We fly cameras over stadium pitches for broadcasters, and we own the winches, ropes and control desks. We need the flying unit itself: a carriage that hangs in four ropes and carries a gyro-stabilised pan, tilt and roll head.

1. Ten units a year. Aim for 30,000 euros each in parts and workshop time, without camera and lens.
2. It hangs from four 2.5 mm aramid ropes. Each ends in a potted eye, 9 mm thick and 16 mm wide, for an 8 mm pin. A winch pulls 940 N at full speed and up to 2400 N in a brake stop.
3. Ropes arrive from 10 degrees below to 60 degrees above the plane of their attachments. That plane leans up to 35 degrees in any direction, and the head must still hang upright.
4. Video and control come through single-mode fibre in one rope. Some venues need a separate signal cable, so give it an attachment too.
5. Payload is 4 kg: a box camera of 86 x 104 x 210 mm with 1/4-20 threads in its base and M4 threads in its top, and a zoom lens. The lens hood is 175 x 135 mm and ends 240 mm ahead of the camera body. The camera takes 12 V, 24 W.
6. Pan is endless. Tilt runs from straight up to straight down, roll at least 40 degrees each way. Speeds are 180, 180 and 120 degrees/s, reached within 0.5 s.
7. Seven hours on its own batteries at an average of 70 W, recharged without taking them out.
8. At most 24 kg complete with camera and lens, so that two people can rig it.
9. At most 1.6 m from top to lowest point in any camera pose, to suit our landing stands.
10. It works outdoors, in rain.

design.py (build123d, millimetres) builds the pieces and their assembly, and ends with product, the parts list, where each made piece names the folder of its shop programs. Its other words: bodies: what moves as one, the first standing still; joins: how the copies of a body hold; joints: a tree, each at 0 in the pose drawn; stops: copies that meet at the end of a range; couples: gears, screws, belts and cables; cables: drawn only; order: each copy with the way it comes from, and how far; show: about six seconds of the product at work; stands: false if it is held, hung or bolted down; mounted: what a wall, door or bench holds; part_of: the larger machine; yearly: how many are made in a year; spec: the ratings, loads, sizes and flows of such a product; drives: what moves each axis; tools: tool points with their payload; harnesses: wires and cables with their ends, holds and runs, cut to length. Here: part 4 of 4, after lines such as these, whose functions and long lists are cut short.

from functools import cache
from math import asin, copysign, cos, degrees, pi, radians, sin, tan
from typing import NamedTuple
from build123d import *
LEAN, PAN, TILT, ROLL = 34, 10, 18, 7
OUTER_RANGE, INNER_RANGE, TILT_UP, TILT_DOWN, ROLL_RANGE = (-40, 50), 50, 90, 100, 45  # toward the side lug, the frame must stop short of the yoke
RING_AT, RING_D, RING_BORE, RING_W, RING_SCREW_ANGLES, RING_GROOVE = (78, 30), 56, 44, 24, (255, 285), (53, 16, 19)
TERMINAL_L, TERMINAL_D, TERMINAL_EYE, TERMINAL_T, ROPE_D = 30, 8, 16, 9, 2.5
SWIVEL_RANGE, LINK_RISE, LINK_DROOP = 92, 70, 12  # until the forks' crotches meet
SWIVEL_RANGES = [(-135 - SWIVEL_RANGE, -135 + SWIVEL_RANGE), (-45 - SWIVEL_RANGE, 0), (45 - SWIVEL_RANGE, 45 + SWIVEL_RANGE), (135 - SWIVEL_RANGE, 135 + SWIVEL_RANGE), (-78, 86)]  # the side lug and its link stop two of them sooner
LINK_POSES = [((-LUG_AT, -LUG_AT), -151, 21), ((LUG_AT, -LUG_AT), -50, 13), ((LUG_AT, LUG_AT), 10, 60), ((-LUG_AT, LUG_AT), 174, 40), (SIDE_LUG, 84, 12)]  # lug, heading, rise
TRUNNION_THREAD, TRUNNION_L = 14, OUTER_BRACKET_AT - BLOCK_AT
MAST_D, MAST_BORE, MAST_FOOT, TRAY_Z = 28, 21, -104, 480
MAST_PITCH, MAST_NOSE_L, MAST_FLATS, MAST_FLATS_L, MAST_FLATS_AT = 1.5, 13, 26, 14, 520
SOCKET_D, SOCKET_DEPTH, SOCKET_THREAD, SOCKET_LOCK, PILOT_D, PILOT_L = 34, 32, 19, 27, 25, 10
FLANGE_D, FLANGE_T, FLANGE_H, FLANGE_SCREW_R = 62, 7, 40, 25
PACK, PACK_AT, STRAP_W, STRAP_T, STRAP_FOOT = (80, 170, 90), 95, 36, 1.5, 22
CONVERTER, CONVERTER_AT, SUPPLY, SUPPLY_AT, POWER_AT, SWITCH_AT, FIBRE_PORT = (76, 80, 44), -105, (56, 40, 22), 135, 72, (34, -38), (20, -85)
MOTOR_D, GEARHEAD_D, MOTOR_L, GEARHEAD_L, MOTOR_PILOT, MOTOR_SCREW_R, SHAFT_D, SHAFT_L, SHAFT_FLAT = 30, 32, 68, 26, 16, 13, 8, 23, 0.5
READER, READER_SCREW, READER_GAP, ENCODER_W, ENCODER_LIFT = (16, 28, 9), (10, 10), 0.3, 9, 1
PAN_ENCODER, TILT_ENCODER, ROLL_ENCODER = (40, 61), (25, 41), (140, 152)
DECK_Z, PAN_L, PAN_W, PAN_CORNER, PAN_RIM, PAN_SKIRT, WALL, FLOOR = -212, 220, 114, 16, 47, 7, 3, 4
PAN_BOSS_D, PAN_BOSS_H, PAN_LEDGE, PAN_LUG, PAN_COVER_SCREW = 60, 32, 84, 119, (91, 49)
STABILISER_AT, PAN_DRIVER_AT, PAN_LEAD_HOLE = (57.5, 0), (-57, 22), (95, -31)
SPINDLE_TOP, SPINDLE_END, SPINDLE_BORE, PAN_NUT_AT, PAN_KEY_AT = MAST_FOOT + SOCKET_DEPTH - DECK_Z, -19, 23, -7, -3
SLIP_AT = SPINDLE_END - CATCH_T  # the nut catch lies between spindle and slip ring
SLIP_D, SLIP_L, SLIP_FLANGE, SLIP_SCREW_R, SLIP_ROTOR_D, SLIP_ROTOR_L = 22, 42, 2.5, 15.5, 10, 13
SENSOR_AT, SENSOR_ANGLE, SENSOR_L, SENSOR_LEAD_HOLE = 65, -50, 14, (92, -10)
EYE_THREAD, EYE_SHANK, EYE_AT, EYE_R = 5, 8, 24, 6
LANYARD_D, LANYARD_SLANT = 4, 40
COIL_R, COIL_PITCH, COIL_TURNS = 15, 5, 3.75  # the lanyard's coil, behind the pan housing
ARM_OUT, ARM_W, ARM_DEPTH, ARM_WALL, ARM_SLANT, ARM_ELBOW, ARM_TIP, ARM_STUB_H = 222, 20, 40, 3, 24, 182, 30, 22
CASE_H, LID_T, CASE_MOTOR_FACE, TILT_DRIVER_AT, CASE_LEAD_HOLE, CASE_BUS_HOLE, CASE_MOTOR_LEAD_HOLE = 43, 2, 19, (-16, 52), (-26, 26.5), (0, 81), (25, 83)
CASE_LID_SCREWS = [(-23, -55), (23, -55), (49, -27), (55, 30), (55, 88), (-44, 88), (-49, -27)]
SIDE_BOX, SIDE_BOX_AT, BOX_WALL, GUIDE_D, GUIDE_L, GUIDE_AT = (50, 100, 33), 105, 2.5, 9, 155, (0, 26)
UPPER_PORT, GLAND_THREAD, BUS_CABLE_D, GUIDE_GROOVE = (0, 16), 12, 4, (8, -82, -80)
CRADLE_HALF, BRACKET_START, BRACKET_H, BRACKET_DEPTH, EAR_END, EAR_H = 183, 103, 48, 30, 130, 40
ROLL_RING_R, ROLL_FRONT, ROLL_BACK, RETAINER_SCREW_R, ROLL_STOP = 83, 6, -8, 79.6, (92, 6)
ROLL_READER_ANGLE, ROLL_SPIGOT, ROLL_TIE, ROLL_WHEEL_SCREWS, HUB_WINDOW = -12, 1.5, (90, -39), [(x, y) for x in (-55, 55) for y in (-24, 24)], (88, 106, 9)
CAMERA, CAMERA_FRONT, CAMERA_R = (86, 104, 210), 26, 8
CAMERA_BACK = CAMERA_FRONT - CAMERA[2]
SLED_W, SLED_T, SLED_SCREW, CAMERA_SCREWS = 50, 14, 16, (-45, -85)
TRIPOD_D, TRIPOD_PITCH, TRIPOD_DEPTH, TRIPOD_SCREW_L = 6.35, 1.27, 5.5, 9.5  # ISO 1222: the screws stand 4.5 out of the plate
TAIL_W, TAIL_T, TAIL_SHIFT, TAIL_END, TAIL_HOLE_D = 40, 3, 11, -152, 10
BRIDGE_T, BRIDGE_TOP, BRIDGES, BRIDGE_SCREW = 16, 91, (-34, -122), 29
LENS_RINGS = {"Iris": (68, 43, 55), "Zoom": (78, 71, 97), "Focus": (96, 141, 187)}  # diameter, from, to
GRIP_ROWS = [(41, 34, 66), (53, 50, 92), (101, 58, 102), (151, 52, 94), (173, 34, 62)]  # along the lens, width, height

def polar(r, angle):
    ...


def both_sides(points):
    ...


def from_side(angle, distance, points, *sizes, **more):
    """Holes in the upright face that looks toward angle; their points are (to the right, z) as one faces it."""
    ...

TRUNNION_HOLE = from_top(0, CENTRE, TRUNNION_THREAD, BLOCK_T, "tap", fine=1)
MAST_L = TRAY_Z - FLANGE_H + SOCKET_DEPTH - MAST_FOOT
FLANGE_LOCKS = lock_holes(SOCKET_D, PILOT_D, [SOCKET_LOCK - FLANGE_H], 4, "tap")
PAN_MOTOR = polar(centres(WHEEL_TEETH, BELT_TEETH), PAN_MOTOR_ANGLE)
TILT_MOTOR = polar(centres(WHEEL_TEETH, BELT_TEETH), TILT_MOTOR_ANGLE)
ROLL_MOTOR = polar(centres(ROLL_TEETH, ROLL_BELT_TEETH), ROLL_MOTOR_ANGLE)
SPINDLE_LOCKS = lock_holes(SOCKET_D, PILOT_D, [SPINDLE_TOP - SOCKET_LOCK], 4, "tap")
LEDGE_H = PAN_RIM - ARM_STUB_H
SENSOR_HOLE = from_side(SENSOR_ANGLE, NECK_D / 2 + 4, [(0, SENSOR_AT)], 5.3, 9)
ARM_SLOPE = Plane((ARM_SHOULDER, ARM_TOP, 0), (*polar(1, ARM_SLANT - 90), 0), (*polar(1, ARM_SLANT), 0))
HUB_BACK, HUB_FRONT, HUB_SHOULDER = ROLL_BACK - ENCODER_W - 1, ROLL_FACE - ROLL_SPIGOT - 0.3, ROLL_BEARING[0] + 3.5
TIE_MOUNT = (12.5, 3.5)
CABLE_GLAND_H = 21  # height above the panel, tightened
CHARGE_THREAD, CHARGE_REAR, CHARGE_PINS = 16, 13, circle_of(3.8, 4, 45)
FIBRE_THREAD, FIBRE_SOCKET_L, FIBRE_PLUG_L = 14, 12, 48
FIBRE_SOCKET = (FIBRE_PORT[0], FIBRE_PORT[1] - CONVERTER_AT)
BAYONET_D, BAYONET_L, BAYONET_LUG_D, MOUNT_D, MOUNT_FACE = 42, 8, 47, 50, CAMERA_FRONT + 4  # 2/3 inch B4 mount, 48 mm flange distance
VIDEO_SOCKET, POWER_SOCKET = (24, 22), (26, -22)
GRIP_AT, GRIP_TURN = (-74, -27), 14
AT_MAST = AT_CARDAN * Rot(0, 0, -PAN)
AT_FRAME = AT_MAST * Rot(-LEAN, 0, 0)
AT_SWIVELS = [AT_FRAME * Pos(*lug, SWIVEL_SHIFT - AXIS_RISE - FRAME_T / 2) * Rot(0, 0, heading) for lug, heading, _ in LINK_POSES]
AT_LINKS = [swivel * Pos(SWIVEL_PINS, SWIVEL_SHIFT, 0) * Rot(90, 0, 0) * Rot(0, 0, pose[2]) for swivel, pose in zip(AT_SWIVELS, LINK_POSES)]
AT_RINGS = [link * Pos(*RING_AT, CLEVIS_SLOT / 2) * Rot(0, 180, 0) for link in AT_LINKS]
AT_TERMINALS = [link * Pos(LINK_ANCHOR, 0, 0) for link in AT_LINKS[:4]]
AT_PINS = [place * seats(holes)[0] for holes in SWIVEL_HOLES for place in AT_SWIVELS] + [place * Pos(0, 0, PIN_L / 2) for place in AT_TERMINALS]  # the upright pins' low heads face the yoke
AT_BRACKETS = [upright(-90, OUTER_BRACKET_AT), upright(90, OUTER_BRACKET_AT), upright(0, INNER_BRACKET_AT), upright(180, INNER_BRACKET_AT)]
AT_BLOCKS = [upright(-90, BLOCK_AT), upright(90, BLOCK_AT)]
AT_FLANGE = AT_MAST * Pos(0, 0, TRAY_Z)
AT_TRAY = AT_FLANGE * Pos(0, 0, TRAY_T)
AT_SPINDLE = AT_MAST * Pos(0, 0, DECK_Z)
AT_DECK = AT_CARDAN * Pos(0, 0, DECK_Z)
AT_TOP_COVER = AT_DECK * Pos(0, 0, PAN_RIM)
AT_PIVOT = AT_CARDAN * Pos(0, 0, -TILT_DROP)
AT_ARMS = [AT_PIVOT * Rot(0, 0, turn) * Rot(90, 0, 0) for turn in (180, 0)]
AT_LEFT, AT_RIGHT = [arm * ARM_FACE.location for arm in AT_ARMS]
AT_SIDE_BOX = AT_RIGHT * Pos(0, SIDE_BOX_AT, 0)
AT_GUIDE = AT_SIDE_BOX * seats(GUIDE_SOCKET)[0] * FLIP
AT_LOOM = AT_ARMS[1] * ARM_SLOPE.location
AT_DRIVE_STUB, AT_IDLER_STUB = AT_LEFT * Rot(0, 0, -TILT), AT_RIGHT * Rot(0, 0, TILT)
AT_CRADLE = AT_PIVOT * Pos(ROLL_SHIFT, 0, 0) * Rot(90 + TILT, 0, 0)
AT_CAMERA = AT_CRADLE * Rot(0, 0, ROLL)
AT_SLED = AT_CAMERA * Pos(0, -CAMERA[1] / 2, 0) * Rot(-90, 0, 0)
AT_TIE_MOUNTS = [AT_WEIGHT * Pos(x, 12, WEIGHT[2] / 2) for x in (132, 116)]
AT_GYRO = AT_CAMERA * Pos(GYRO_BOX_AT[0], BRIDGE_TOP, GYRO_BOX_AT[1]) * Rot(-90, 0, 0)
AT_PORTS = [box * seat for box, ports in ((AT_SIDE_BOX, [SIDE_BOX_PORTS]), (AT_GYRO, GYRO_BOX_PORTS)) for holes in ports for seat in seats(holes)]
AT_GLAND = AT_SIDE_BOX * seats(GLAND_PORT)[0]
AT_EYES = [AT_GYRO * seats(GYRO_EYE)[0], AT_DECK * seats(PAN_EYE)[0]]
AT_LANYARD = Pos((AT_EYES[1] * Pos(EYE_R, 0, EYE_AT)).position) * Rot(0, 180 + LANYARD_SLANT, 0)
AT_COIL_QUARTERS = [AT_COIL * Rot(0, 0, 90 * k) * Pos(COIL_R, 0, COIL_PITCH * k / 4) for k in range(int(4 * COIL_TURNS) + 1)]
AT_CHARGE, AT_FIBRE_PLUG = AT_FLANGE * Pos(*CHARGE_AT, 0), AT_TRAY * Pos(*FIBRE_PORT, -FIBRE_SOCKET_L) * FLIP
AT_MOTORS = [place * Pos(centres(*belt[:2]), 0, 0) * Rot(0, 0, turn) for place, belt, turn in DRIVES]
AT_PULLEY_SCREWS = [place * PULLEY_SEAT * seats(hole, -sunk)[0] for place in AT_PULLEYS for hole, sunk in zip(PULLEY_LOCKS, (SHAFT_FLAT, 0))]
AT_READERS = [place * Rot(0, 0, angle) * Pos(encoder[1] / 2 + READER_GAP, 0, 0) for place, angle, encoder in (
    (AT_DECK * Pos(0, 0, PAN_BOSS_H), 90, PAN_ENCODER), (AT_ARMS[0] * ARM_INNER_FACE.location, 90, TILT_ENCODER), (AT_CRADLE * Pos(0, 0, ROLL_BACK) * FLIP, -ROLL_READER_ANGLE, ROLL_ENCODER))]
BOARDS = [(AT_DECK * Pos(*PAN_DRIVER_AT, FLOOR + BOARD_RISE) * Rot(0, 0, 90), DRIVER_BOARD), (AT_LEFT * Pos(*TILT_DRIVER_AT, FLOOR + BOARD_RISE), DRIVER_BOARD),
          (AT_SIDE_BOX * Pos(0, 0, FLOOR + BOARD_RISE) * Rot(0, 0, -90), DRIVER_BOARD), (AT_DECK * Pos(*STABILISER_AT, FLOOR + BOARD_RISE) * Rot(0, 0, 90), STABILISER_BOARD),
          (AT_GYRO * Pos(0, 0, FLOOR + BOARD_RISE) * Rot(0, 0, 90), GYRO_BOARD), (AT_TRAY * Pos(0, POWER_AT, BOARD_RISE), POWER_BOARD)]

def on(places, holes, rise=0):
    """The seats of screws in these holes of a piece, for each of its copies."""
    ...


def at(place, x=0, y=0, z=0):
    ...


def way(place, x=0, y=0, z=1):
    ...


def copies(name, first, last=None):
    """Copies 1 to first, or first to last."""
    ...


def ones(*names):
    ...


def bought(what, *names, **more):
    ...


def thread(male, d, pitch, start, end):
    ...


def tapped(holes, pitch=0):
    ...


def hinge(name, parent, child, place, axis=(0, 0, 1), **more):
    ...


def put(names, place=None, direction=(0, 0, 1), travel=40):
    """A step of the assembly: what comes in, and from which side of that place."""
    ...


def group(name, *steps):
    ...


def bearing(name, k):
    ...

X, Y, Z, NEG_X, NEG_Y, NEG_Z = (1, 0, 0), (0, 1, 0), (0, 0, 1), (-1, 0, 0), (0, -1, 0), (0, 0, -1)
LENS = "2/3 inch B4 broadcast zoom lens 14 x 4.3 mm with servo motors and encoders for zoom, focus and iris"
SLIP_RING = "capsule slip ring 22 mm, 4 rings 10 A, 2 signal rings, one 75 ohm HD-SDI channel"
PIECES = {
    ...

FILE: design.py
    **{f"{axis} encoder {part}": {"bought": f"magnetic encoder ring and reader {ring[1]}, bore {ring[0]}, absolute 18 bit, 5 V, BiSS-C on RS-422", "material": "stainless steel", "finish": "black paint", "grams": grams}
       for axis, ring, weight in (("Pan", PAN_ENCODER, 90), ("Tilt", TILT_ENCODER, 45), ("Roll", ROLL_ENCODER, 150)) for part, grams in (("ring", weight), ("reader", 15))},
    **bought(SLIP_RING, "Slip ring body", material="aluminium", finish="black plastic", grams=45),
    **bought(SLIP_RING, "Slip ring rotor", material="aluminium", finish="aluminium", grams=12),
    **bought("Hall index sensor, 5 mm barrel, 5 V, with lead", "Index sensor", material="stainless steel", finish="stainless steel", grams=3),
    **bought("lithium-ion battery pack 14.4 V 21 Ah, 300 Wh, with protection circuit, thermistor and charge port", "Battery", material="ABS", finish="black plastic", grams=2150),
    **bought("fibre converter, HD-SDI and CAN on one single-mode fibre, 10 to 17 V 8 W", "Fibre converter", material="aluminium", finish="grey paint", grams=350,
             threads=[{**thread(True, FIBRE_THREAD, 1, 0, 0), "from": [*FIBRE_SOCKET, 0], "to": [*FIBRE_SOCKET, -FIBRE_SOCKET_L]}]),
    **bought("DC-DC camera supply, 9 to 18 V in, 12 V 40 W out, current limited", "Camera supply", material="aluminium", finish="aluminium", grams=110),
    **bought("2/3 inch HD box camera with B4 mount and one socket for supply and RS-485 remote, 12 V 24 W", "Camera", material="aluminium", finish="#454545 paint", grams=1600,
             threads=tapped(from_side(-90, CAMERA[1] / 2, [(0, z) for z in CAMERA_SCREWS], TRIPOD_D, TRIPOD_DEPTH), TRIPOD_PITCH) + tapped(from_side(90, CAMERA[1] / 2, both_sides([(BRIDGE_SCREW, z) for z in BRIDGES]), 4, 10))
             + [thread(True, MOUNT_D, 0.75, CAMERA_FRONT, MOUNT_FACE)]),
    **bought("B4 mount locking ring, M50x0.75", "Bayonet ring", material="stainless steel", finish="stainless steel", grams=40, threads=[thread(False, MOUNT_D, 0.75, CAMERA_FRONT + 0.5, MOUNT_FACE + 2)]),
    **bought(LENS, "Lens", material="aluminium", finish="black paint", grams=1720),
    **bought(LENS, "Iris ring", "Zoom ring", "Focus ring", material="aluminium", finish="black plastic", grams=60),
    **bought("clamp-on lens hood 175 x 135 for a 122 mm barrel", "Lens hood", material="PC", finish="#1c1c1c plastic", grams=150),
}
PIECES["Trunnion"]["threads"] = [thread(True, TRUNNION_THREAD, 1, 0, TRUNNION_L)]
PIECES["Trunnion bracket"]["threads"] = tapped(TRUNNION_HOLE)
PIECES["Mast"]["threads"] = [thread(True, MAST_D, MAST_PITCH, MAST_NOSE_L, SOCKET_DEPTH + 1), thread(True, MAST_D, MAST_PITCH, MAST_L - MAST_NOSE_L, MAST_L - SOCKET_DEPTH - 1)]
PIECES["Spindle"]["threads"] = [thread(False, MAST_D, MAST_PITCH, SPINDLE_TOP, SPINDLE_TOP - SOCKET_THREAD)]
PIECES["Tray flange"]["threads"] = [thread(False, MAST_D, MAST_PITCH, -FLANGE_H, SOCKET_THREAD - FLANGE_H)]

AXES = ("pan", "tilt", "roll")
LINKS, BLOCKS = [*copies("Rope link", 4), "Spare link-1"], ones("Bearing block", "Stop block")


def board_fixings(k):
    return copies("Board spacer", 4 * k + 1, 4 * k + 4) + copies("Board screw", 4 * k + 1, 4 * k + 4)


def drive_parts(k):
    """What stands still of drive k."""
    name = AXES[k - 1].capitalize()
    return [f"Motor-{k}", f"Motor plate-{k}", f"{name} belt-1", f"{name} encoder reader-1", *copies("Motor screw", 4 * k - 3, 4 * k), *copies("Motor plate screw", 2 * k - 1, 2 * k), *copies("Reader screw", 2 * k - 1, 2 * k)]


BODIES = {
    "frame": ["Rope frame-1", *copies("Link bush", 5), *copies("Thrust washer", 5), *copies("Wave washer", 5), *copies("Trunnion bracket", 2), *copies("Frame screw", 4), *copies("Dowel", 4), *copies("Trunnion", 2), *copies("Cardan bearing inner", 2)],
    **{f"swivel {k}": [f"Swivel-{k}", f"Link pin-{k}", f"Link pin-{k + 5}", f"Link nut-{k}", f"Link nut-{k + 5}"] for k in range(1, 6)},
    **{f"link {k}": [LINKS[k - 1], f"Link bush-{k + 5}", f"Thrust washer-{k + 5}", f"Wave washer-{k + 5}", f"Fibre ring-{k}", *copies("Ring screw", 2 * k - 1, 2 * k),
                     *[f"Rope terminal-{k}", f"Link pin-{k + 10}", f"Link nut-{k + 10}"] * (k < 5)] for k in range(1, 6)},
    "cardan": ["Cardan plate-1", *copies("Trunnion bracket", 3, 4), *BLOCKS, *copies("Cardan screw", 8), *copies("Dowel", 5, 12), *copies("Trunnion", 3, 4),
               *copies("Cardan bearing outer", 2), *copies("Cardan bearing inner", 3, 4), *copies("Cardan stop pin", 2), *copies("Cardan buffer", 2)],
    "mast": [*ones("Mast", "Mast hub", "Mast collar", "Mast buffer", "Tray flange", "Tray", "Fibre converter", "Fibre plug", "Charge socket", "Charge socket nut", "Camera supply", "Main switch", "Upper cover", "Power board", "Spindle", "Pan encoder ring",
                   "Pan spacer", "Encoder spacer", "Index magnet", "Slinger", "Pan wheel", "Key pin", "Pan lock nut", "Nut catch", "Slip ring body"), *copies("Cardan bearing outer", 3, 4), *copies("Clamp screw", 3), *copies("Mast stay", 2), *copies("Stay screw", 8),
             *copies("Mast set screw", 6), *copies("Tray screw", 8), *copies("Clinch nut", 4), *copies("Battery", 2), *copies("Battery strap", 2), *copies("Strap screw", 4), *copies("Unit screw", 4),
             *copies("Battery pad", 2), *copies("Cover post", 4), *copies("Upper cover screw", 4), *copies("Pan bearing inner", 2), *copies("Slip ring screw", 3), *board_fixings(5)],
    "yoke": [*ones("Pan housing", "Slip ring rotor", "Pan top cover", "Index sensor", "Pan bottom cover", "Stabiliser board", "Tilt case", "Tilt lid", "Encoder cover", "Pivot cap", "Side box",
                   "Pan rear cover", "Rear encoder cover", "Tilt gasket", "Motor seal", "Side gasket", "Cable gland", "Gland seal", "Gland dome nut", "Gland nut", "Side box lid", "Loop guide", "Loom cover", "Floor grommet"),
             "Eye screw-2", *copies("Grommet", 2), *copies("Case grommet", 3), *copies("Tilt stop pin", 2), *copies("Box spacer", 2),
             *copies("Pan bearing outer", 2), *copies("Pan cover screw", 8), *drive_parts(1), *drive_parts(2), *copies("Driver board", 3),
             *[name for k in range(4) for name in board_fixings(k)], *copies("Yoke arm", 2), *copies("Arm screw", 8), *copies("Tilt bearing outer", 2), *copies("Case screw", 4),
             *copies("Tilt lid screw", len(CASE_LID_SCREWS)), *copies("Encoder cover screw", 4), *copies("Stop buffer", 2), *copies("Pivot cap screw", 4), *copies("Side box screw", 2),
             *copies("Side lid screw", 4), *copies("Loom cover screw", 2)],
    "cradle": [*ones("Roll ring", "Drive stub", "Idler stub", "Circlip", "Tilt encoder ring", "Tilt wheel", "Tilt lock nut", "Roll bearing outer", "Roll retainer"), "Key pin-2", *copies("Tilt bearing inner", 2),
               *copies("Stub screw", 8), *copies("Side bracket", 2), *copies("Ear screw", 6), *copies("Roll stop pad", 2), *copies("Retainer screw", 8), *drive_parts(3)],
    "camera": [*ones("Roll hub", "Roll bearing inner", "Roll encoder ring", "Roll wheel", "Camera plate", "Camera", "Trim weight", "Cable bracket", "Bayonet ring", "Lens", "Lens hood", "Gyro box", "Gyro lid", "Gyro board",
                     "Gyro gasket", "Eye screw"), *copies("Roll wheel screw", 5), *copies("Camera plate screw", 2), *copies("Camera screw", 2), *copies("Weight screw", 2), *copies("Cable bracket screw", 2),
               *copies("Tie mount", 2), *copies("Sealing grommet", 3),
               *copies("Rod bridge", 2), *copies("Bridge screw", 4), *copies("Top rod", 2), *copies("Rod set screw", 4), *copies("Gyro box screw", 2), *copies("Gyro lid screw", 4), *board_fixings(4)],
    **{f"{axis} pulley": [f"Motor shaft-{k}", f"Motor pulley-{k}", *copies("Pulley set screw", 2 * k - 1, 2 * k)] for k, axis in enumerate(AXES, 1)},
    **{f"{name.lower()} ring": [f"{name} ring-1"] for name in LENS_RINGS},
}

JOINS = [
    *[[f"Dowel-{2 * k + j}", block, "press"] for k, block in enumerate(copies("Trunnion bracket", 4) + BLOCKS) for j in (1, 2)],
    *[[f"Cardan bearing outer-{k}", seat, "press"] for k, seat in enumerate([*BLOCKS, "Mast hub-1", "Mast hub-1"], 1)],
    *[[f"Trunnion-{k}", f"Trunnion bracket-{k}", "glue"] for k in range(1, 5)],  # anaerobic thread lock
    *[[ring, "Pan housing-1", "press"] for ring in copies("Pan bearing outer", 2)],
    *[[f"{pin}-{k}", host, "press"] for pin, seat, buffer in (("Cardan stop pin", "Stop block-1", "Cardan buffer"), ("Tilt stop pin", "Tilt case-1", "Stop buffer")) for k in (1, 2) for host in (seat, f"{buffer}-{k}")],
    *[[bush, eye, "press"] for bush, eye in zip(copies("Link bush", 10), 5 * ["Rope frame-1"] + LINKS)],
    *[[foam, "Tray-1", "glue"] for foam in copies("Battery pad", 2)],
    ["Loop guide-1", "Side box-1", "glue"], ["Index magnet-1", "Spindle-1", "glue"], ["Index sensor-1", "Pan top cover-1", "glue"], ["Circlip-1", "Idler stub-1", "snap"],
    ["Slinger-1", "Spindle-1", "press"], ["Mast buffer-1", "Mast-1", "press"], ["Motor seal-1", "Tilt case-1", "press"],  # rubber, stretched on or squeezed in
    *[[nut, "Tray-1", "press"] for nut in copies("Clinch nut", 4)],
    *[[pad_name, "Roll ring-1", "glue"] for pad_name in copies("Roll stop pad", 2)],
    *[[mount, "Trim weight-1", "glue"] for mount in copies("Tie mount", 2)],
    ["Mast hub-1", "Mast-1", "clamp"], ["Mast collar-1", "Mast-1", "clamp"], ["Main switch-1", "Tray-1", "snap"],
    ["Key pin-1", "Spindle-1", "press"], ["Key pin-2", "Drive stub-1", "press"], ["Tilt encoder ring-1", "Drive stub-1", "glue"], ["Roll encoder ring-1", "Roll hub-1", "glue"],
    ["Lens hood-1", "Lens-1", "clamp"],  # the hood's own clamp band is not drawn
]

JOINTS = [
    *[hinge(f"swivel {k + 1}", "frame", f"swivel {k + 1}", AT_SWIVELS[k], range=[end - pose[1] for end in SWIVEL_RANGES[k]],
            holds_by=[f"Wave washer-{k + 1}", f"Swivel-{k + 1}"])  # in flight the ropes point swivels and links, and the washers only stop rattle
      for k, pose in enumerate(LINK_POSES)],
    *[hinge(f"link {k + 1}", f"swivel {k + 1}", f"link {k + 1}", AT_LINKS[k], range=[-LINK_DROOP - pose[2], LINK_RISE - pose[2]], holds_by=[f"Wave washer-{k + 6}", f"Swivel-{k + 1}"])
      for k, pose in enumerate(LINK_POSES)],
    # Each cardan axis has its full range with the other upright, at any pan. Toward a corner the yoke clears the swivels up to 39 degrees, which the flight borders keep.
    hinge("outer cardan", "frame", "cardan", AT_FRAME, Y, range=list(OUTER_RANGE), holds_by="load", after={"inner cardan": -LEAN}),
    hinge("inner cardan", "cardan", "mast", AT_FRAME, X, range=[-INNER_RANGE - LEAN, INNER_RANGE - LEAN], holds_by="load"),
    hinge("pan", "mast", "yoke", AT_DECK),
    hinge("tilt", "yoke", "cradle", AT_PIVOT, X, range=[-TILT_UP - TILT, TILT_DOWN - TILT]),
    hinge("roll", "cradle", "camera", AT_CRADLE, range=[-ROLL_RANGE - ROLL, ROLL_RANGE - ROLL]),
    *[hinge(f"{axis} motor", parent, f"{axis} pulley", place) for axis, parent, place in zip(AXES, ("yoke", "yoke", "cradle"), AT_MOTORS)],
    *[hinge(name.lower(), "camera", f"{name.lower()} ring", AT_CAMERA * Pos(0, 0, start), range=[-45, 45]) for name, (_, start, _) in LENS_RINGS.items()],
]


def board_steps(k, name):
    place, fixings = BOARDS[k][0], board_fixings(k)
    return [put(fixings[:4], place, travel=50), put(name, place, travel=50), put(fixings[4:], place, travel=50)]


def motor_steps(k, direction):
    """The motor is built aside with its plate and pulley, and screwed on at the slots."""
    place = AT_MOTORS[k - 1]
    return [group(f"{AXES[k - 1]} motor", put([f"Motor-{k}", f"Motor shaft-{k}"]), put(f"Motor plate-{k}", place), put(copies("Motor screw", 4 * k - 3, 4 * k), place),
                  put(f"Motor pulley-{k}", place), *[put(f"Pulley set screw-{n}", AT_PULLEY_SCREWS[n - 1]) for n in (2 * k - 1, 2 * k)]),
            put(f"@{AXES[k - 1]} motor", place, direction, 110), put(copies("Motor plate screw", 2 * k - 1, 2 * k), place)]


def belt_step(k):
    return {"put": [f"{AXES[k - 1].capitalize()} belt-1"], "in_place": "wound"}  # endless: it is laid round the pulley and slid on the wheel with the motor slack


def reader_steps(k, direction=Z):
    return [put(f"{AXES[k - 1].capitalize()} encoder reader-1", AT_READERS[k - 1], direction), put(copies("Reader screw", 2 * k - 1, 2 * k), AT_READERS[k - 1])]


def block_steps(k, name):
    place = (AT_BRACKETS + AT_BLOCKS)[k - 1]
    stop = [put(copies("Cardan stop pin", 2), place), put(copies("Cardan buffer", 2), place)] * (name == "Stop block-1")
    return [group(f"block {k}", put(name), put(copies("Dowel", 2 * k - 1, 2 * k), place, NEG_Y), *stop), put(f"@block {k}", AT_FRAME)]


def dog_steps(first, place, locks):
    return [put(f"Mast set screw-{k}", on(place, hole)[0], travel=15) for k, hole in enumerate(locks, first)]


def link_steps(k):
    swivel, link, ring = AT_SWIVELS[k - 1], AT_LINKS[k - 1], AT_RINGS[k - 1]
    pin = lambda n: [put(f"Link pin-{n}", AT_PINS[n - 1], travel=34), put(f"Link nut-{n}", AT_PINS[n - 1], NEG_Z, 15)]
    washers = lambda n, place: [put(f"Thrust washer-{n}", place), put(f"Wave washer-{n}", place)]
    rope = [put(f"Rope terminal-{k}", link, X, 90), *pin(k + 10)] if k < 5 else []
    return [group(f"corner {k}", put(LINKS[k - 1]), put(f"Link bush-{k + 5}", link, NEG_Z), *rope, put(f"Fibre ring-{k}", link, Y), put(copies("Ring screw", 2 * k - 1, 2 * k), ring, NEG_Z),
                  *washers(k + 5, link), put(f"Swivel-{k}", swivel, NEG_X, 60), *pin(k + 5)),
            *washers(k, swivel), put(f"@corner {k}", swivel, X, 60), *pin(k)]


ORDER = [
    put("Pan housing-1"), put("Floor grommet-1", AT_DECK, NEG_Z), put(bearing("Pan", 1), AT_DECK), put("Pan spacer-1", AT_DECK, NEG_Z), put(bearing("Pan", 2), AT_DECK, NEG_Z),
    put("Encoder spacer-1", AT_DECK), group("spindle", put("Spindle-1"), put("Index magnet-1", AT_SPINDLE, NEG_Y), put("Pan encoder ring-1", AT_DECK, NEG_Z, 70)), put("@spindle", AT_DECK, Z, 80), *reader_steps(1),
    *motor_steps(1, Z), put("Key pin-1", AT_SPINDLE, X, 8), put("Pan wheel-1", AT_DECK, NEG_Z), put("Pan lock nut-1", AT_DECK, NEG_Z),
    put("Nut catch-1", AT_DECK, NEG_Z), put(ones("Slip ring body", "Slip ring rotor"), AT_DECK, NEG_Z, 60), put(copies("Slip ring screw", 3), AT_DECK, NEG_Z),
    belt_step(1), *board_steps(0, "Driver board-1"), *board_steps(3, "Stabiliser board-1"),
    put("Yoke arm-1", AT_DECK, NEG_X, 60), put(copies("Arm screw", 4), AT_DECK), put(bearing("Tilt", 1), AT_LEFT),
    group("tilt case", put("Tilt case-1"), put(copies("Tilt stop pin", 2) + copies("Case grommet", 3) + ["Motor seal-1"], AT_LEFT, NEG_Z)),
    put("@tilt case", AT_LEFT), put(copies("Case screw", 4), AT_LEFT, Z, 60), put(copies("Stop buffer", 2), AT_LEFT, Z, 60),
    group("cradle", put("Roll ring-1"), put(bearing("Roll", 1), AT_CRADLE), put("Roll retainer-1", AT_CRADLE), put(copies("Retainer screw", 8), AT_CRADLE), put(copies("Roll stop pad", 2), AT_CRADLE, Y),
          put("Roll hub-1", AT_CRADLE, NEG_Z), put("Roll encoder ring-1", AT_CRADLE, NEG_Z), *reader_steps(3), *motor_steps(3, Z), put("Roll wheel-1", AT_CRADLE), put(copies("Roll wheel screw", 5), AT_CRADLE),
          belt_step(3), put(copies("Side bracket", 2), AT_CRADLE), put(copies("Ear screw", 6), AT_CRADLE, NEG_Z),
          put("Drive stub-1", AT_LEFT), put(copies("Stub screw", 4), AT_LEFT), put("Tilt encoder ring-1", AT_LEFT, Z, 90), put("Idler stub-1", AT_RIGHT), put(copies("Stub screw", 5, 8), AT_RIGHT)),
    put("@cradle", AT_RIGHT, Z, 120), put("Yoke arm-2", AT_RIGHT, Z, 60), put(copies("Arm screw", 5, 8), AT_DECK), put(bearing("Tilt", 2), AT_RIGHT),
    put("Circlip-1", AT_RIGHT), put("Pivot cap-1", AT_RIGHT), put(copies("Pivot cap screw", 4), AT_RIGHT),
    *reader_steps(2, X),  # each reader is set to its ring with a 0.3 shim
    *board_steps(1, "Driver board-2"), put("Encoder cover-1", AT_LEFT, X, 60), put("Rear encoder cover-1", AT_LEFT, NEG_X, 60), put(copies("Encoder cover screw", 4), AT_LEFT, Z, 60),
    {"put": ["Key pin-2"], "path": [way(AT_DRIVE_STUB, 8, 0, 0), way(AT_LEFT, 0, 0, 40)]}, put("Tilt wheel-1", AT_LEFT, Z, 60), put("Tilt lock nut-1", AT_LEFT),
    *motor_steps(2, Z), belt_step(2),
    group("side box", put("Side box-1"), put(copies("Grommet", 2), AT_PORTS[0]), put(ones("Cable gland", "Gland seal", "Gland dome nut"), AT_GLAND), {"put": ["Gland nut-1"], "path": [way(AT_GLAND, 0, 0, -8), way(AT_RIGHT, 0, 0, 40)]},
          put("Loop guide-1", AT_GUIDE, NEG_Z), *board_steps(2, "Driver board-3")),
    put(copies("Box spacer", 2), AT_RIGHT), put("@side box", AT_RIGHT), put(copies("Side box screw", 2), AT_RIGHT, NEG_Z),
    put("Camera plate-1", AT_CAMERA, NEG_Z), put(copies("Camera plate screw", 2), AT_CAMERA, Z, 60), put("Camera-1", AT_CAMERA, Z, 220), put(copies("Camera screw", 2), AT_SLED, NEG_Z),
    put("Trim weight-1", AT_CAMERA, NEG_Z), put(copies("Weight screw", 2), AT_CAMERA, Z, 60), put("Cable bracket-1", AT_CAMERA, NEG_Z), put(copies("Cable bracket screw", 2), AT_CAMERA, NEG_Z),
    put(copies("Rod bridge", 2), AT_SLED), put(copies("Bridge screw", 4), AT_SLED, Z, 50), put(copies("Top rod", 2), AT_CAMERA, Z, 260), put(copies("Rod set screw", 4), AT_SLED),
    put(copies("Tie mount", 2), AT_CAMERA, NEG_Z), group("gyro box", put("Gyro box-1"), *[put(f"Sealing grommet-{k}", port) for k, port in enumerate(AT_PORTS[2:], 1)]),
    put("@gyro box", AT_GYRO), put(copies("Gyro box screw", 2), AT_GYRO, Z, 50), *board_steps(4, "Gyro board-1"),
    group("lens", put(ones("Lens", "Iris ring", "Zoom ring", "Focus ring")), {**put("Bayonet ring-1", AT_CAMERA, NEG_Z), "turn": {"at": at(AT_CAMERA), "axis": way(AT_CAMERA), "angle": 60}}),
    put("@lens", AT_CAMERA, Z, 120), put("Lens hood-1", AT_CAMERA),
    put(ones("Gyro gasket", "Eye screw"), AT_GYRO), put("Gyro lid-1", AT_GYRO), put(copies("Gyro lid screw", 4), AT_GYRO),
    put("Tilt gasket-1", AT_LEFT), put("Tilt lid-1", AT_LEFT), put(copies("Tilt lid screw", len(CASE_LID_SCREWS)), AT_LEFT),
    put("Side gasket-1", AT_RIGHT), put("Side box lid-1", AT_RIGHT), put(copies("Side lid screw", 4), AT_RIGHT), put("Loom cover-1", AT_LOOM), put(copies("Loom cover screw", 2), AT_LOOM, Y),
    put("Pan bottom cover-1", AT_DECK, NEG_Z), put(copies("Pan cover screw", 5, 8), AT_DECK, NEG_Z), put("Eye screw-2", AT_EYES[1]),
    put("Slinger-1", AT_MAST), put("Mast-1", AT_MAST), *dog_steps(1, AT_SPINDLE, SPINDLE_LOCKS), put("Mast buffer-1", AT_MAST, Z, MAST_L),
    put("Pan rear cover-1", AT_DECK, Y, 70), group("top cover", put("Pan top cover-1"), put("Index sensor-1", on(AT_TOP_COVER, SENSOR_HOLE)[0])), put("@top cover", AT_DECK, NEG_Y, 70),
    put(copies("Pan cover screw", 4), AT_DECK),
    group("dolly", put("Cardan plate-1"), *[step for k, name in enumerate(copies("Trunnion bracket", 3, 4) + BLOCKS, 3) for step in block_steps(k, name)],
          put(copies("Cardan screw", 8), AT_FRAME, NEG_Z), *[put(bearing("Cardan", k), AT_BRACKETS[k - 1]) for k in (1, 2)],
          group("hub", put("Mast hub-1"), *[put(bearing("Cardan", k), AT_BRACKETS[k - 1]) for k in (3, 4)], put("Mast stay-1", AT_MAST, X), put(copies("Stay screw", 2), AT_MAST, X),
                put("Mast stay-2", AT_MAST, NEG_X), put(copies("Stay screw", 3, 4), AT_MAST, NEG_X), put("Mast collar-1", AT_MAST, Y, 60), put(copies("Stay screw", 5, 8), AT_MAST),
                put(copies("Clamp screw", 3), AT_MAST, X, 25)),
          put("@hub", AT_FRAME, Z, 80), *[put(f"Trunnion-{k}", AT_BRACKETS[k - 1]) for k in (3, 4)],
          group("rope frame", put("Rope frame-1"), put(copies("Link bush", 5), AT_FRAME, NEG_Z), *block_steps(1, "Trunnion bracket-1"), *block_steps(2, "Trunnion bracket-2"), put(copies("Frame screw", 4), AT_FRAME, NEG_Z)),
          put("@rope frame", AT_FRAME, NEG_Z, 60), *[put(f"Trunnion-{k}", AT_BRACKETS[k - 1]) for k in (1, 2)], *[step for k in range(1, 6) for step in link_steps(k)]),
    put("@dolly", AT_MAST, Z, MAST_L),
    put("Tray flange-1", AT_MAST), *dog_steps(4, AT_FLANGE, FLANGE_LOCKS),
    group("tray", put("Tray-1"), put([*copies("Clinch nut", 4), *ones("Main switch", "Charge socket")], AT_MAST, NEG_Z), put("Charge socket nut-1", AT_MAST),
          put(copies("Cover post", 4), AT_MAST), put(copies("Tray screw", 5, 8), AT_MAST, NEG_Z)),
    put("@tray", AT_MAST), put(copies("Tray screw", 4), AT_MAST), put(ones("Fibre converter", "Camera supply"), AT_MAST), put(copies("Unit screw", 4), AT_MAST), put("Fibre plug-1", AT_FIBRE_PLUG), *board_steps(5, "Power board-1"),
    put(copies("Battery pad", 2), AT_MAST), put(copies("Battery", 2), AT_MAST, Z, 120), put(copies("Battery strap", 2), AT_MAST, Z, 120), put(copies("Strap screw", 4), AT_MAST),
    put("Upper cover-1", AT_MAST, Z, 140), put(copies("Upper cover screw", 4), AT_MAST),
]


def socket(board, ref, **more):
    return {"board": board, "ref": ref, **more}


def threaded(board, ref):
    """Its housing goes on after the wires have passed their holes."""
    return socket(board, ref, fitted_in_place=True)


def outlet(copy, place, point, out, row=Z, by="lead", **more):
    return {"on": copy, "by": by, "at": at(place, *point), "out": way(place, *out), "row": way(place, *row), **more}


def inline(name, out, harness, **more):
    """Half of a plug pair under the pan housing's floor."""
    kind, point = {"power": ("Micro-Fit 2x3", (70, -10, -23)), "signal": ("SMA", (80, 14, -25))}[name]
    return {"by": kind, "at": at(AT_DECK, *point), "out": way(AT_DECK, *out), "row": way(AT_DECK, *Y), "body": "yoke", "mates": f"{harness}.{name}", **more}


def fork(place, point, along):
    return {"at": at(place, *point), "along": way(place, *along)}


def tie(copy, *where):
    return {"tie": copy, **fork(*where)}


def tape(copy, *where):
    return {"by": "tape", "on": copy, **fork(*where)}


def seal(copy, *where):
    """A port that is filled with silicone once its wires are through."""
    return {"by": "glue", "on": copy, **fork(*where)}


def run(start, length, end, place=None, *points, cover=None):
    via = [start, length, *[at(place, *point) for point in points], end]
    return {"via": via, "cover": cover} if cover else via


def wires(start, end, cores, first=1):
    return [[net, f"{start}.{k + first}", f"{end}.{k + 1}", size, amps] for k, (net, size, amps) in enumerate(cores)]


def cable(kind, d, start, end, cores, first=1):
    return {"kind": kind, "d": d, "from": start, "to": end, "cores": [[net, str(k), str(k), " ".join(size.split()[::-2]), amps] for k, (net, size, amps) in enumerate(cores, first)]}


def bus(net, amps, power="AWG22 PTFE", data="AWG26 PTFE", pair=("CANH", "CANL")):
    return [(net, f"{power} red", amps), ("GND", f"{power} black", amps), (pair[0], f"{data} yellow", 0.05), (pair[1], f"{data} green", 0.05)]


def bus_cable(start, end, *cores, **more):
    return cable("4-core PUR robot cable, supply pair and twisted data pair, black", BUS_CABLE_D, start, end, bus(*cores, **more))

def feed(start, end, net):
    """The drives' and the camera's supply; CAN takes pins 3 and 4."""
    cores = {1: (net, "AWG18 PTFE red", 4.5), 2: ("GND", "AWG18 PTFE black", 4.5), 5: ("GND", "AWG20 PTFE black", 2.4), 6: ("+12V", "AWG20 PTFE orange", 2.4)}
    return [[name, f"{start}.{pin}", f"{end}.{pin}", size, amps] for pin, (name, size, amps) in cores.items()]


def can_pair(start, end):
    return cable("2x0.34 twisted pair, PTFE", 2.2, start, end, bus("", 0, data="AWG22 PTFE")[2:], 3)


def sensor(*signals):
    return [(net, f"AWG28 PTFE {colour}", 0.1) for net, colour in zip(("+5V", "GND", *signals), ("red", "black", "white", "blue", "grey", "violet"))]


def video(start, end):
    return {"kind": "coax 75 ohm HD-SDI, white", "d": 2.5, "from": start, "to": end}


PHASES = [(f"PHASE_{phase}", "AWG24 silicone red", 1.6) for phase in "UVW"]
HALLS, BISS = sensor("HALL1", "HALL2", "HALL3"), sensor("MA_P", "MA_N", "SLO_N", "SLO_P")
MOTOR_WIRES = wires("motor", "phases", PHASES) + wires("motor", "halls", HALLS, 4)
READER_WIRES = wires("reader", "encoder", BISS)
ROPE_L, ROPE_PULL = 500, 2400  # in a brake stop; at full speed a winch pulls 940 N
AT_SLOPES = [arm * ARM_SLOPE.location for arm in AT_ARMS]
MOTOR_TAIL, IN_CHANNEL = 6 - MOTOR_L, ARM_WALL - ARM_W + 3.5

# Supplies. Two packs, 14.4 V, each fused at 10 A, feed the power board, and are charged in place through the socket under the tray; the main switch opens its Q1, and the desk's stop opens Q2 and so cuts the drives.
#   14.4 V, fused at 7 A (4.5 A at all three rated torques): mast and slip ring to the stabiliser board, thence through 3 A fuses to each driver (Drive bus, Camera loom). Each board makes its own 5 V and 3.3 V.
#   14.4 V, fused at 4 A: camera supply, whose 12 V (2.4 A in use) pass the slip ring to the gyro board and its fuses, camera 3 A, lens 1 A. 14.4 V, fused at 2 A: fibre converter.
# Each motor (1.5 A rated; its driver limits it to 2.3 A), its Hall sensors and its axis encoder go to J2, J3 and J4 of its driver; the index sensor goes to the stabiliser's J6.
HARNESSES = [
    *[{"name": f"Pack {k}", "after": "Strap screw-1",
       "ends": {"pack": outlet(f"Battery-{k}", AT_TRAY, (side * (PACK_AT - PACK[0] / 2), y, 62), (-side, 0, 0), Y), "board": socket("Power board-1", f"J{k}", keyed="either pack takes either inlet")},
       "runs": [run("pack", length, "board")], "wires": wires("pack", "board", [("GND", "AWG16 silicone black", 7.4), (f"PACK{k}", "AWG16 silicone red", 7.4)])}
      for k, side, y, length in ((1, -1, 50, 80), (2, 1, 70, 115))],
    {"name": "Charge", "after": "Strap screw-1",
     "ends": {"socket": outlet("Charge socket-1", AT_CHARGE, (0, 0, CHARGE_REAR), Z, X, "solder", pins={str(k): at(AT_CHARGE, x, y, CHARGE_REAR) for k, (x, y) in enumerate(CHARGE_PINS, 1)}),
              **{f"pack {k}": outlet(f"Battery-{k}", AT_TRAY, (side * (PACK_AT - PACK[0] / 2), -14, 75), (-side, 0, 0), Y, "XT30", keyed="either pack takes either plug") for k, side in ((1, -1), (2, 1))}},
     "runs": [run("socket", 128, "pack 1", AT_TRAY, (22, 14, 58), cover="twisted"), run("socket", 110, "pack 2", AT_TRAY, (30, 8, 42), (14, -10, 60), cover="twisted")],
     "wires": [wire for k in (1, 2) for wire in wires("socket", f"pack {k}", [(f"RETURN{k}", "AWG20 silicone black", 4), (f"CHARGE{k}", "AWG20 silicone red", 4)], 2 * k - 1)]},
    {"name": "Main switch", "after": "Board screw-24",
     "ends": {"switch": outlet("Main switch-1", AT_FLANGE, (*SWITCH_AT, 14), Z, X, "spade 4.8", pitch=7), "board": socket("Power board-1", "J3")},
     "holds": {"tray": tape("Tray-1", AT_TRAY, (-38, -5, 2), Y)},
     "runs": [run("switch", 150, "tray", AT_TRAY, (10, -52, 50), (-25, -45, 40), cover="twisted"), run("tray", 70, "board", AT_TRAY, (-35, 32, 24), cover="twisted")],
     "wires": wires("switch", "board", [("SWITCH", "AWG22 white", 0.01), ("GND", "AWG22 black", 0.01)])},
    {"name": "Converter", "after": "Board screw-24",
     "ends": {"converter": outlet("Fibre converter-1", AT_TRAY, (-26, CONVERTER_AT + CONVERTER[1] / 2, 10), Y, X), "board": socket("Power board-1", "J5")},
     "holds": {"tray": tape("Tray-1", AT_TRAY, (-28, -5, 2), Y)},
     "runs": [run("converter", 65, "tray", cover="twisted"), run("tray", 70, "board", AT_TRAY, (-21, 32, 24), cover="twisted")], "wires": wires("converter", "board", bus("V_FIBRE", 0.6))},
    {"name": "Camera supply", "after": "Board screw-24",
     "ends": {"supply": outlet("Camera supply-1", AT_TRAY, (14, SUPPLY_AT, SUPPLY[2]), Z, Y), "board": socket("Power board-1", "J6")}, "runs": [run("supply", 85, "board")],
     "wires": wires("supply", "board", [("V_SUPPLY", "AWG20 red", 2.3), ("GND", "AWG20 black", 2.3), ("GND", "AWG20 black", 2.4), ("+12V", "AWG20 orange", 2.4)])},
    {"name": "Mast", "after": "Board screw-24",
     "ends": {"ring": outlet("Slip ring body-1", AT_SPINDLE, (0, 0, SLIP_AT + SLIP_L), Z, X), "board": threaded("Power board-1", "J4"),
              "video": outlet("Fibre converter-1", AT_TRAY, (0, CONVERTER_AT + CONVERTER[1] / 2 + 8, CONVERTER[2] - 10), Y, X, "BNC", fitted_in_place=True)},
     "holds": {"top": tape("Tray flange-1", AT_FLANGE, (0, 7.5, -5), Z)},
     "runs": [run("ring", 671, "top", cover="braid"), run("top", 95, "board", AT_TRAY, (5, 25, 42)), run("top", 65, "video")],
     "wires": feed("ring", "board", "V_HEAD"), "cables": [can_pair("ring", "board"), video("ring", "video")]},
    {"name": "Fibre",
     "ends": {"rope": outlet("Rope terminal-2", AT_TERMINALS[1], (19, TERMINAL_D / 2, 0), Y), "converter": outlet("Fibre converter-1", AT_FIBRE_PLUG, (0, 0, FIBRE_PLUG_L), Z, X, "LC", drawn="Fibre plug-1")},
     "holds": {"ring": tie("Fibre ring-2", AT_LINKS[1], (RING_AT[0] - RING_D / 2 - 1.1, RING_AT[1], -1), Y), "mast": tie("Mast-1", AT_MAST, (*polar(MAST_D / 2 + 1.1, -45), 310), Z)},
     "runs": [run("rope", 26, "ring"), run("ring", 540, "mast", AT_MAST, (185, -160, 230), (150, -215, 300), (85, -160, 280), (40, -60, 240)), run("mast", 145, "converter")],
     "cables": [{"kind": "single-mode tactical fibre, grey", "d": 2, "from": "rope", "to": "converter"}]},
    {"name": "Pan motor", "after": "Board screw-16",
     "ends": {"motor": outlet("Motor-1", AT_DECK, (PAN_MOTOR[0], PAN_MOTOR[1] + MOTOR_D / 2, -MOTOR_TAIL), Y, X), "phases": socket("Driver board-1", "J2"), "halls": socket("Driver board-1", "J3")},
     "runs": [run("motor", 85, "phases"), run("motor", 75, "halls")], "wires": MOTOR_WIRES},
    {"name": "Pan encoder", "after": "Board screw-16",
     "ends": {"reader": outlet("Pan encoder reader-1", AT_READERS[0], (4, READER[1] / 2, READER[2] / 2), Y, X), "encoder": socket("Driver board-1", "J4")},
     "runs": [run("reader", 70, "encoder", cover="twisted")], "wires": READER_WIRES},
    {"name": "Pan index", "after": "Pan cover screw-5",
     "ends": {"sensor": outlet("Index sensor-1", on(AT_TOP_COVER, SENSOR_HOLE)[0], (0, 0, SENSOR_L - 7.5), Z, X), "board": threaded("Stabiliser board-1", "J6")},
     "holds": {"roof": {**seal("Pan top cover-1", AT_TOP_COVER, (*SENSOR_LEAD_HOLE, 13), NEG_Z), "after": "@top cover"}},
     "runs": [run("sensor", 110, "roof", AT_TOP_COVER, (68, -25, 46), cover="sleeve"), run("roof", 65, "board")], "wires": wires("sensor", "board", sensor("INDEX"))},
    {"name": "Drive bus", "after": "Tilt belt-1",
     "ends": {"pan out": socket("Stabiliser board-1", "J2", keyed="any driver takes any outlet"), "tilt out": socket("Stabiliser board-1", "J3", keyed="any driver takes any outlet"),
              "pan": socket("Driver board-1", "J1"), "tilt": threaded("Driver board-2", "J1")},
     "holds": {"right": tape("Pan housing-1", AT_DECK, (12, 51, 45), NEG_X), "left": tape("Pan housing-1", AT_DECK, (-28, 51, 43), NEG_X),
               "shoulder": tie("Yoke arm-1", AT_SLOPES[0], (45, 0, IN_CHANNEL), X), "elbow": tie("Yoke arm-1", AT_SLOPES[0], (190, 0, IN_CHANNEL), X), "arm": tie("Yoke arm-1", AT_LEFT, (0, 125, IN_CHANNEL), NEG_Y),
               "port": seal("Case grommet-2", AT_LEFT, (*CASE_BUS_HOLE, FLOOR / 2), Z)},
     "runs": [run("pan out", 65, "right", cover="twisted"), run("tilt out", 50, "right", cover="twisted"), run("right", 42, "left"), run("left", 85, "pan", AT_DECK, (-52, 30, 48), cover="twisted"),
              run("left", 175, "shoulder", AT_DECK, (-48, 25, 54), (-62, 0, 44), (-82, 0, 36), (-118, 0, 34), cover="twisted"), run("shoulder", 150, "elbow", cover="braid"), run("elbow", 93, "arm", cover="braid"),
              run("arm", 52, "port", cover="braid"), run("port", 66, "tilt", AT_LEFT, (-5, 80, 25), (-22, 72, 33), cover="twisted")],
     "wires": wires("pan out", "pan", bus("V_PAN>VBAT", 1.5)) + wires("tilt out", "tilt", bus("V_TILT>VBAT", 1.5))},
    {"name": "Tilt motor", "after": "Tilt belt-1",
     "ends": {"motor": outlet("Motor-2", AT_LEFT, (TILT_MOTOR[0], TILT_MOTOR[1] + MOTOR_D / 2, CASE_MOTOR_FACE + MOTOR_TAIL), Y, X), "phases": threaded("Driver board-2", "J2"), "halls": threaded("Driver board-2", "J3")},
     "holds": {"floor": seal("Case grommet-3", AT_LEFT, (*CASE_MOTOR_LEAD_HOLE, FLOOR / 2), Z)},
     "runs": [run("motor", 55, "floor"), run("floor", 60, "phases", AT_LEFT, (14, 77, 31)), run("floor", 85, "halls", AT_LEFT, (14, 84, 34), (-6, 74, 38))], "wires": MOTOR_WIRES},
    {"name": "Tilt encoder", "after": "Board screw-8",
     "ends": {"reader": outlet("Tilt encoder reader-1", AT_READERS[1], (4, -READER[1] / 2, READER[2] / 2), NEG_Y, X), "encoder": threaded("Driver board-2", "J4")},
     "holds": {"port": seal("Case grommet-1", AT_LEFT, (*CASE_LEAD_HOLE, FLOOR / 2), (-0.4, 0, 1)), "wall": tape("Tilt case-1", AT_LEFT, (-49.3, 34, 20), Z)},
     "runs": [run("reader", 33, "port", cover="twisted"), run("port", 37, "wall", AT_LEFT, (-42, 27, 8), cover="twisted"), run("wall", 28, "encoder")], "wires": READER_WIRES},
    {"name": "Roll motor", "after": "Side box screw-1",  # only these three limp wires twist in the stub
     "ends": {"motor": outlet("Motor-3", AT_CRADLE, (ROLL_MOTOR[0] + MOTOR_D / 2, ROLL_MOTOR[1], ROLL_FRONT + MOTOR_TAIL), X), "phases": threaded("Driver board-3", "J2")},
     "holds": {"ear": tie("Side bracket-2", AT_CRADLE, (138, 2 - BRACKET_H / 2, -BRACKET_DEPTH / 2 - 2), (0.6, 0.8, 0)),
               "guide": tie("Loop guide-1", AT_RIGHT, (4, 28, GUIDE_AT[1] - 5), Y), "port": seal("Grommet-1", AT_PORTS[0], (0, 0, -1), NEG_Z)},
     "runs": [run("motor", 86, "ear", cover="twisted"), run("ear", 140, "guide", AT_RIGHT, (0, 0, -45), (0, 0, 2), (2, 10, 18)), run("guide", 37, "port"), run("port", 42, "phases", AT_SIDE_BOX, (12, -28, 26))],
     "wires": wires("motor", "phases", PHASES)},
    {"name": "Roll sensors", "after": "Side box screw-1",  # screened, and across the tilt axis in a hanging loop of their own
     "ends": {"motor": outlet("Motor-3", AT_CRADLE, (ROLL_MOTOR[0] + 0.3 * MOTOR_D, ROLL_MOTOR[1] + 0.4 * MOTOR_D, ROLL_FRONT + MOTOR_TAIL), (0.6, 0.8, 0)),
              "reader": outlet("Roll encoder reader-1", AT_READERS[2], (READER[0], -READER_SCREW[1], READER[2] / 2), (0.6, 0.8, 0)),
              "halls": threaded("Driver board-3", "J3"), "encoder": threaded("Driver board-3", "J4")},
     "holds": {"ring": tie("Roll ring-1", AT_CRADLE, (ROLL_TIE[0] + 9, ROLL_TIE[1], ROLL_BACK - 3), (-0.1, -1, -0.1)), "loop": tie("Loop guide-1", AT_RIGHT, (0, -48, GUIDE_AT[1] + 7.3), NEG_Y),
               "guide": tie("Loop guide-1", AT_RIGHT, (-7, 25, GUIDE_AT[1] - 2.5), Y), "port": seal("Grommet-2", AT_PORTS[1], (0, 0, -1), NEG_Z)},
     "runs": [run("motor", 92, "ring"), run("reader", 31.5, "ring"), run("ring", 360, "loop", AT_PIVOT, (125, 55, -110), (168, 65, -165), (215, 45, -150), (250, 15, -90)),
              run("loop", 76, "guide"), run("guide", 41, "port"), run("port", 66, "halls", AT_SIDE_BOX, (-3, -25, 23), (8, -5, 29)), run("port", 80, "encoder", AT_SIDE_BOX, (-9, -25, 22), (-7, 12, 28))],
     "cables": [cable("5x0.08 screened robot cable, grey", 2.6, "motor", "halls", HALLS), cable("6x0.08 screened robot cable, twisted in pairs, grey", 2.8, "reader", "encoder", BISS)]},
    {"name": "Slip ring tail", "after": "Pan belt-1",  # its two plugs part, so that the pan belt can be changed
     "ends": {"ring": outlet("Slip ring rotor-1", AT_DECK, (SLIP_ROTOR_D / 2, 0, SLIP_AT - 7.7), X, Y), "power": inline("power", NEG_X, "Camera loom"), "signal": inline("signal", NEG_X, "Camera loom")},
     "runs": [run("ring", 60, "power"), run("ring", 65, "signal")], "wires": feed("ring", "power", "VBAT"), "cables": [can_pair("ring", "power"), video("ring", "signal")]},
    {"name": "Camera loom", "after": "Lens hood-1",
     "ends": {"power": inline("power", X, "Slip ring tail", fitted_in_place=True), "signal": inline("signal", X, "Slip ring tail", fitted_in_place=True), "feed": threaded("Stabiliser board-1", "J1"),
              "roll out": socket("Stabiliser board-1", "J4", keyed="any driver takes any outlet"), "camera out": socket("Stabiliser board-1", "J5"),
              "roll": threaded("Driver board-3", "J1"), "gyro": threaded("Gyro board-1", "J1"),
              "video": outlet("Camera-1", AT_CAMERA, (*VIDEO_SOCKET, CAMERA_BACK - 8), NEG_Z, X, "BNC", fitted_in_place=True)},
     "holds": {"floor": tape("Floor grommet-1", AT_DECK, (PAN_LEAD_HOLE[0] + 3, PAN_LEAD_HOLE[1], FLOOR / 2), Z), "duct": tape("Yoke arm-2", AT_DECK, (PAN_LEDGE + 6, 0, LEDGE_H + 8), X),
               "shoulder": tie("Yoke arm-2", AT_SLOPES[1], (45, 0, IN_CHANNEL + 0.5), X), "branch": tie("Yoke arm-2", AT_SLOPES[1], (115, 0, IN_CHANNEL + 0.5), X),
               "elbow": tie("Yoke arm-2", AT_SLOPES[1], (190, 0, IN_CHANNEL), X), "gland": {"by": "Gland seal-1", **fork(AT_GLAND, (0, 0, CABLE_GLAND_H - 4), NEG_Z)},
               "pivot": tie("Yoke arm-2", AT_RIGHT, (15, 34, 2.8), (0.45, -0.9, 0)), "tip": tape("Yoke arm-2", AT_RIGHT, (ARM_DEPTH / 2 + 2.1, -25, -7), (0, -0.95, 0.3)),
               "black guide": tie("Loop guide-1", AT_RIGHT, (-GUIDE_D / 2 - 2.1, -95, GUIDE_AT[1]), NEG_Y),
               "pale guide": tie("Loop guide-1", AT_RIGHT, (GUIDE_D / 2 + 1.4, -40, GUIDE_AT[1]), NEG_Y),
               "black": tie("Tie mount-1", AT_TIE_MOUNTS[0], (0, 0, TIE_MOUNT[1] + 3.3), (0, 1, -0.2)), "pale": tie("Tie mount-2", AT_TIE_MOUNTS[1], (0, 0, TIE_MOUNT[1] + 2.6), (0, 1, -0.2))},
     "runs": [run("power", 50, "floor"), run("signal", 100, "floor", AT_DECK, (122, 5, -24)),
              run("floor", 70, "feed", AT_DECK, (88, -30, 40)), run("floor", 135, "duct", AT_DECK, (88, -36, 42), (62, -26, 46), (64, -3, 38)),
              run("roll out", 52, "duct"), run("camera out", 54, "duct"), run("duct", 70, "shoulder", AT_DECK, (118, 0, 34)), run("shoulder", 71, "branch"), run("branch", 76, "elbow"),
              run("branch", 129, "gland", AT_SLOPES[1], (165, 0, 2), (205, 0, 17)), run("gland", 70, "roll", AT_SIDE_BOX, (0, 42, 16), (5, 25, 26)), run("elbow", 181, "pivot", AT_RIGHT, (3, 152, -12), (5, 62, -8)),
              run("pivot", 66, "tip"), run("tip", 87, "black guide"), run("pivot", 82, "pale guide"),
              run("black guide", 505, "black", AT_PIVOT, (256, 5, -130), (248, 30, -185), (203, 70, -215), (152, 105, -160), (120, 120, -62)),
              run("pale guide", 445, "pale", AT_PIVOT, (243, 15, -85), (215, 45, -155), (168, 85, -172), (135, 105, -90)),
              run("black", 185, "gyro", AT_GYRO, (62, 45, -20), (20, 60, 20), (6, 38, 24)), run("pale", 205, "video", AT_CAMERA, (66, 42, -160), (58, 40, -215), (42, 28, -250))],
     "wires": feed("power", "feed", "VBAT"),
     "cables": [can_pair("power", "feed"), bus_cable("roll out", "roll", "V_ROLL>VBAT", 1.5), bus_cable("camera out", "gyro", "+12V", 2.4), video("signal", "video")]},
    {"name": "Camera power", "after": "Lens hood-1",
     "ends": {"board": threaded("Gyro board-1", "J2"), "camera": outlet("Camera-1", AT_CAMERA, (*POWER_SOCKET, CAMERA_BACK - 2), NEG_Z, X, "push-pull 4", exit=way(AT_CAMERA, *NEG_Y))},  # angled, to pass under the pan cover
     "holds": {"back": tape("Camera-1", AT_CAMERA, (0, 8, CAMERA_BACK - 2.2), NEG_Y), "tail": tie("Cable bracket-1", AT_CAMERA, (30, -112, CAMERA_BACK - TAIL_T - 3), NEG_Y)},
     "runs": [run("board", 170, "back", AT_CAMERA, (-15, 115, -164), (-8, 90, -191)), run("back", 127, "tail"), run("tail", 285, "camera", AT_CAMERA, (34, -180, -190), (36, -208, -208), (34, -175, -228))],
     "cables": [bus_cable("board", "camera", "V_CAMERA", 2, pair=("CAMERA_A", "CAMERA_B"))]},  # the pair is the remote by which the truck shades the camera
    {"name": "Lens", "after": "Lens hood-1",
     "ends": {"lens": outlet("Lens-1", AT_CAMERA, (GRIP_AT[0] + 8, -14, GRIP_ROWS[0][0]), NEG_Z, Y), "board": threaded("Gyro board-1", "J3")},
     "holds": {"side": tape("Camera-1", AT_CAMERA, (-CAMERA[0] / 2 - 2, 30, -58), Y)},
     "runs": [run("lens", 131, "side", AT_CAMERA, (-57, -9, 20), (-55, -9, -20)), run("side", 205, "board", AT_GYRO, (-42, -45, -15), (-42, -24, 20), (-23, -20, 26), (-2, -23, 27), (6, -12, 29), (-4, -3, 30))],
     "cables": [bus_cable("lens", "board", "V_LENS", 0.4, "AWG24 PTFE", pair=("LENS_A", "LENS_B"))]},
]

CABLES = [
    # Aramid, with fibres in the core. They end in the air here, and run on to the high pulleys
    *[{"d": ROPE_D, "finish": "#d8d2c0 plastic", "through": [[f"link {k}", at(place, x), way(place, *X)] for x in (TERMINAL_L, ROPE_L)]} for k, place in enumerate(AT_TERMINALS, 1)],
    {"d": ROPE_D, "finish": "white plastic", "through": [["link 2", at(AT_LINKS[1], *point, -8), way(AT_LINKS[1], *heading, 0)]  # the rope's tail
                                                          for point, heading in (((72, -2), (0, -1)), ((61, -34), (0, -1)), ((70, -51), (1, 0)), ((80, -38), (0, 1)), ((76, -2), (0, 1)))]},
    {"d": LANYARD_D, "finish": "black rubber", "through": [["yoke", at(AT_LANYARD), way(AT_LANYARD)],  # a sheathed steel lanyard, whose coil pays out as the lens tilts up
                                                           *[["yoke", at(place), way(place, 0, 1, COIL_PITCH / (2 * pi * COIL_R))] for place in AT_COIL_QUARTERS],
                                                           ["yoke", at(AT_LANYARD, z=2 * COIL_R + COIL_TURNS * COIL_PITCH), way(AT_LANYARD)],
                                                           ["camera", at(AT_EYES[0], EYE_R, 0, EYE_AT), [-0.68, -0.2, -0.7]]]},
]

product = {
    "name": "Four-rope stadium cable camera: flying dolly with gyro-stabilised pan, tilt and roll head",
    "yearly": 10,
    "part_of": "cable camera system, whose four ground winches and high pulleys fly it",
    "stands": False,
    "mounted": ["Rope frame-1"],  # it hangs by its links in four taut ropes
    "pieces": PIECES,
    "bodies": BODIES,
    "joins": JOINS,
    "joints": JOINTS,
    "stops": [*[{"joint": "outer cardan", "at": end, "between": [buffer, "Trunnion bracket-2"]} for end, buffer in zip(OUTER_RANGE, copies("Cardan buffer", 2))],
              *[{"joint": "inner cardan", "at": side * INNER_RANGE - LEAN, "between": ["Mast buffer-1", "Cardan plate-1"]} for side in (-1, 1)],
              *[{"joint": f"link {k}", "at": end - pose[2], "between": [LINKS[k - 1], f"Swivel-{k}"]} for k, pose in enumerate(LINK_POSES, 1) for end in (-LINK_DROOP, LINK_RISE)]],
    "couples": [{"follows": f"{axis} motor", "drive": axis, "between": [f"Motor pulley-{k}", f"{axis.capitalize()} wheel-1"], "belt": f"{axis.capitalize()} belt-1"} for k, axis in enumerate(AXES, 1)],
    "drives": [{"joint": "pan", "by": ["Motor-1", "Motor shaft-1"], "rated": 3.5, "peak": 5, "speed": 180},
               {"joint": "tilt", "by": ["Motor-2", "Motor shaft-2"], "rated": 3.5, "peak": 5, "speed": 180},
               {"joint": "roll", "by": ["Motor-3", "Motor shaft-3"], "rated": 3, "peak": 4, "speed": 120},
               *[{"joint": name.lower(), "by": ["Lens-1", f"{name} ring-1"], "rated": 0.2, "peak": 0.5, "speed": 90} for name in LENS_RINGS]],
    "tools": [{"on": "Camera plate-1", "at": at(AT_SLED, 0, -HUB_BACK), "payload_kg": 4}],
    "harnesses": HARNESSES,
    "cables": CABLES,
    "order": ORDER,
    "show": [{"move": {"pan": -70, "tilt": 30, "zoom": 40, "focus": -30}, "seconds": 1.4},
             {"move": {"pan": 60, "tilt": 72, "roll": -35, "inner cardan": -20}, "seconds": 1.6},
             {"move": {"pan": 200, "tilt": -30, "roll": 25, "outer cardan": 14, "zoom": -40, "iris": 30}, "seconds": 1.6},
             {"move": {"pan": 360, "tilt": 0, "roll": 0, "inner cardan": 0, "outer cardan": 0, "zoom": 0, "focus": 0, "iris": 0}, "seconds": 1.6}],
    "spec": {"grams": 22000, "volts": 14.4, "watts": 70, "run_hours": 7, "use": "outdoor",
             "loads": [{"on": f"Rope terminal-{k}", "newtons": ROPE_PULL, "way": way(place, *X), "at": at(place, TERMINAL_L)} for k, place in enumerate(AT_TERMINALS, 1)]},
}
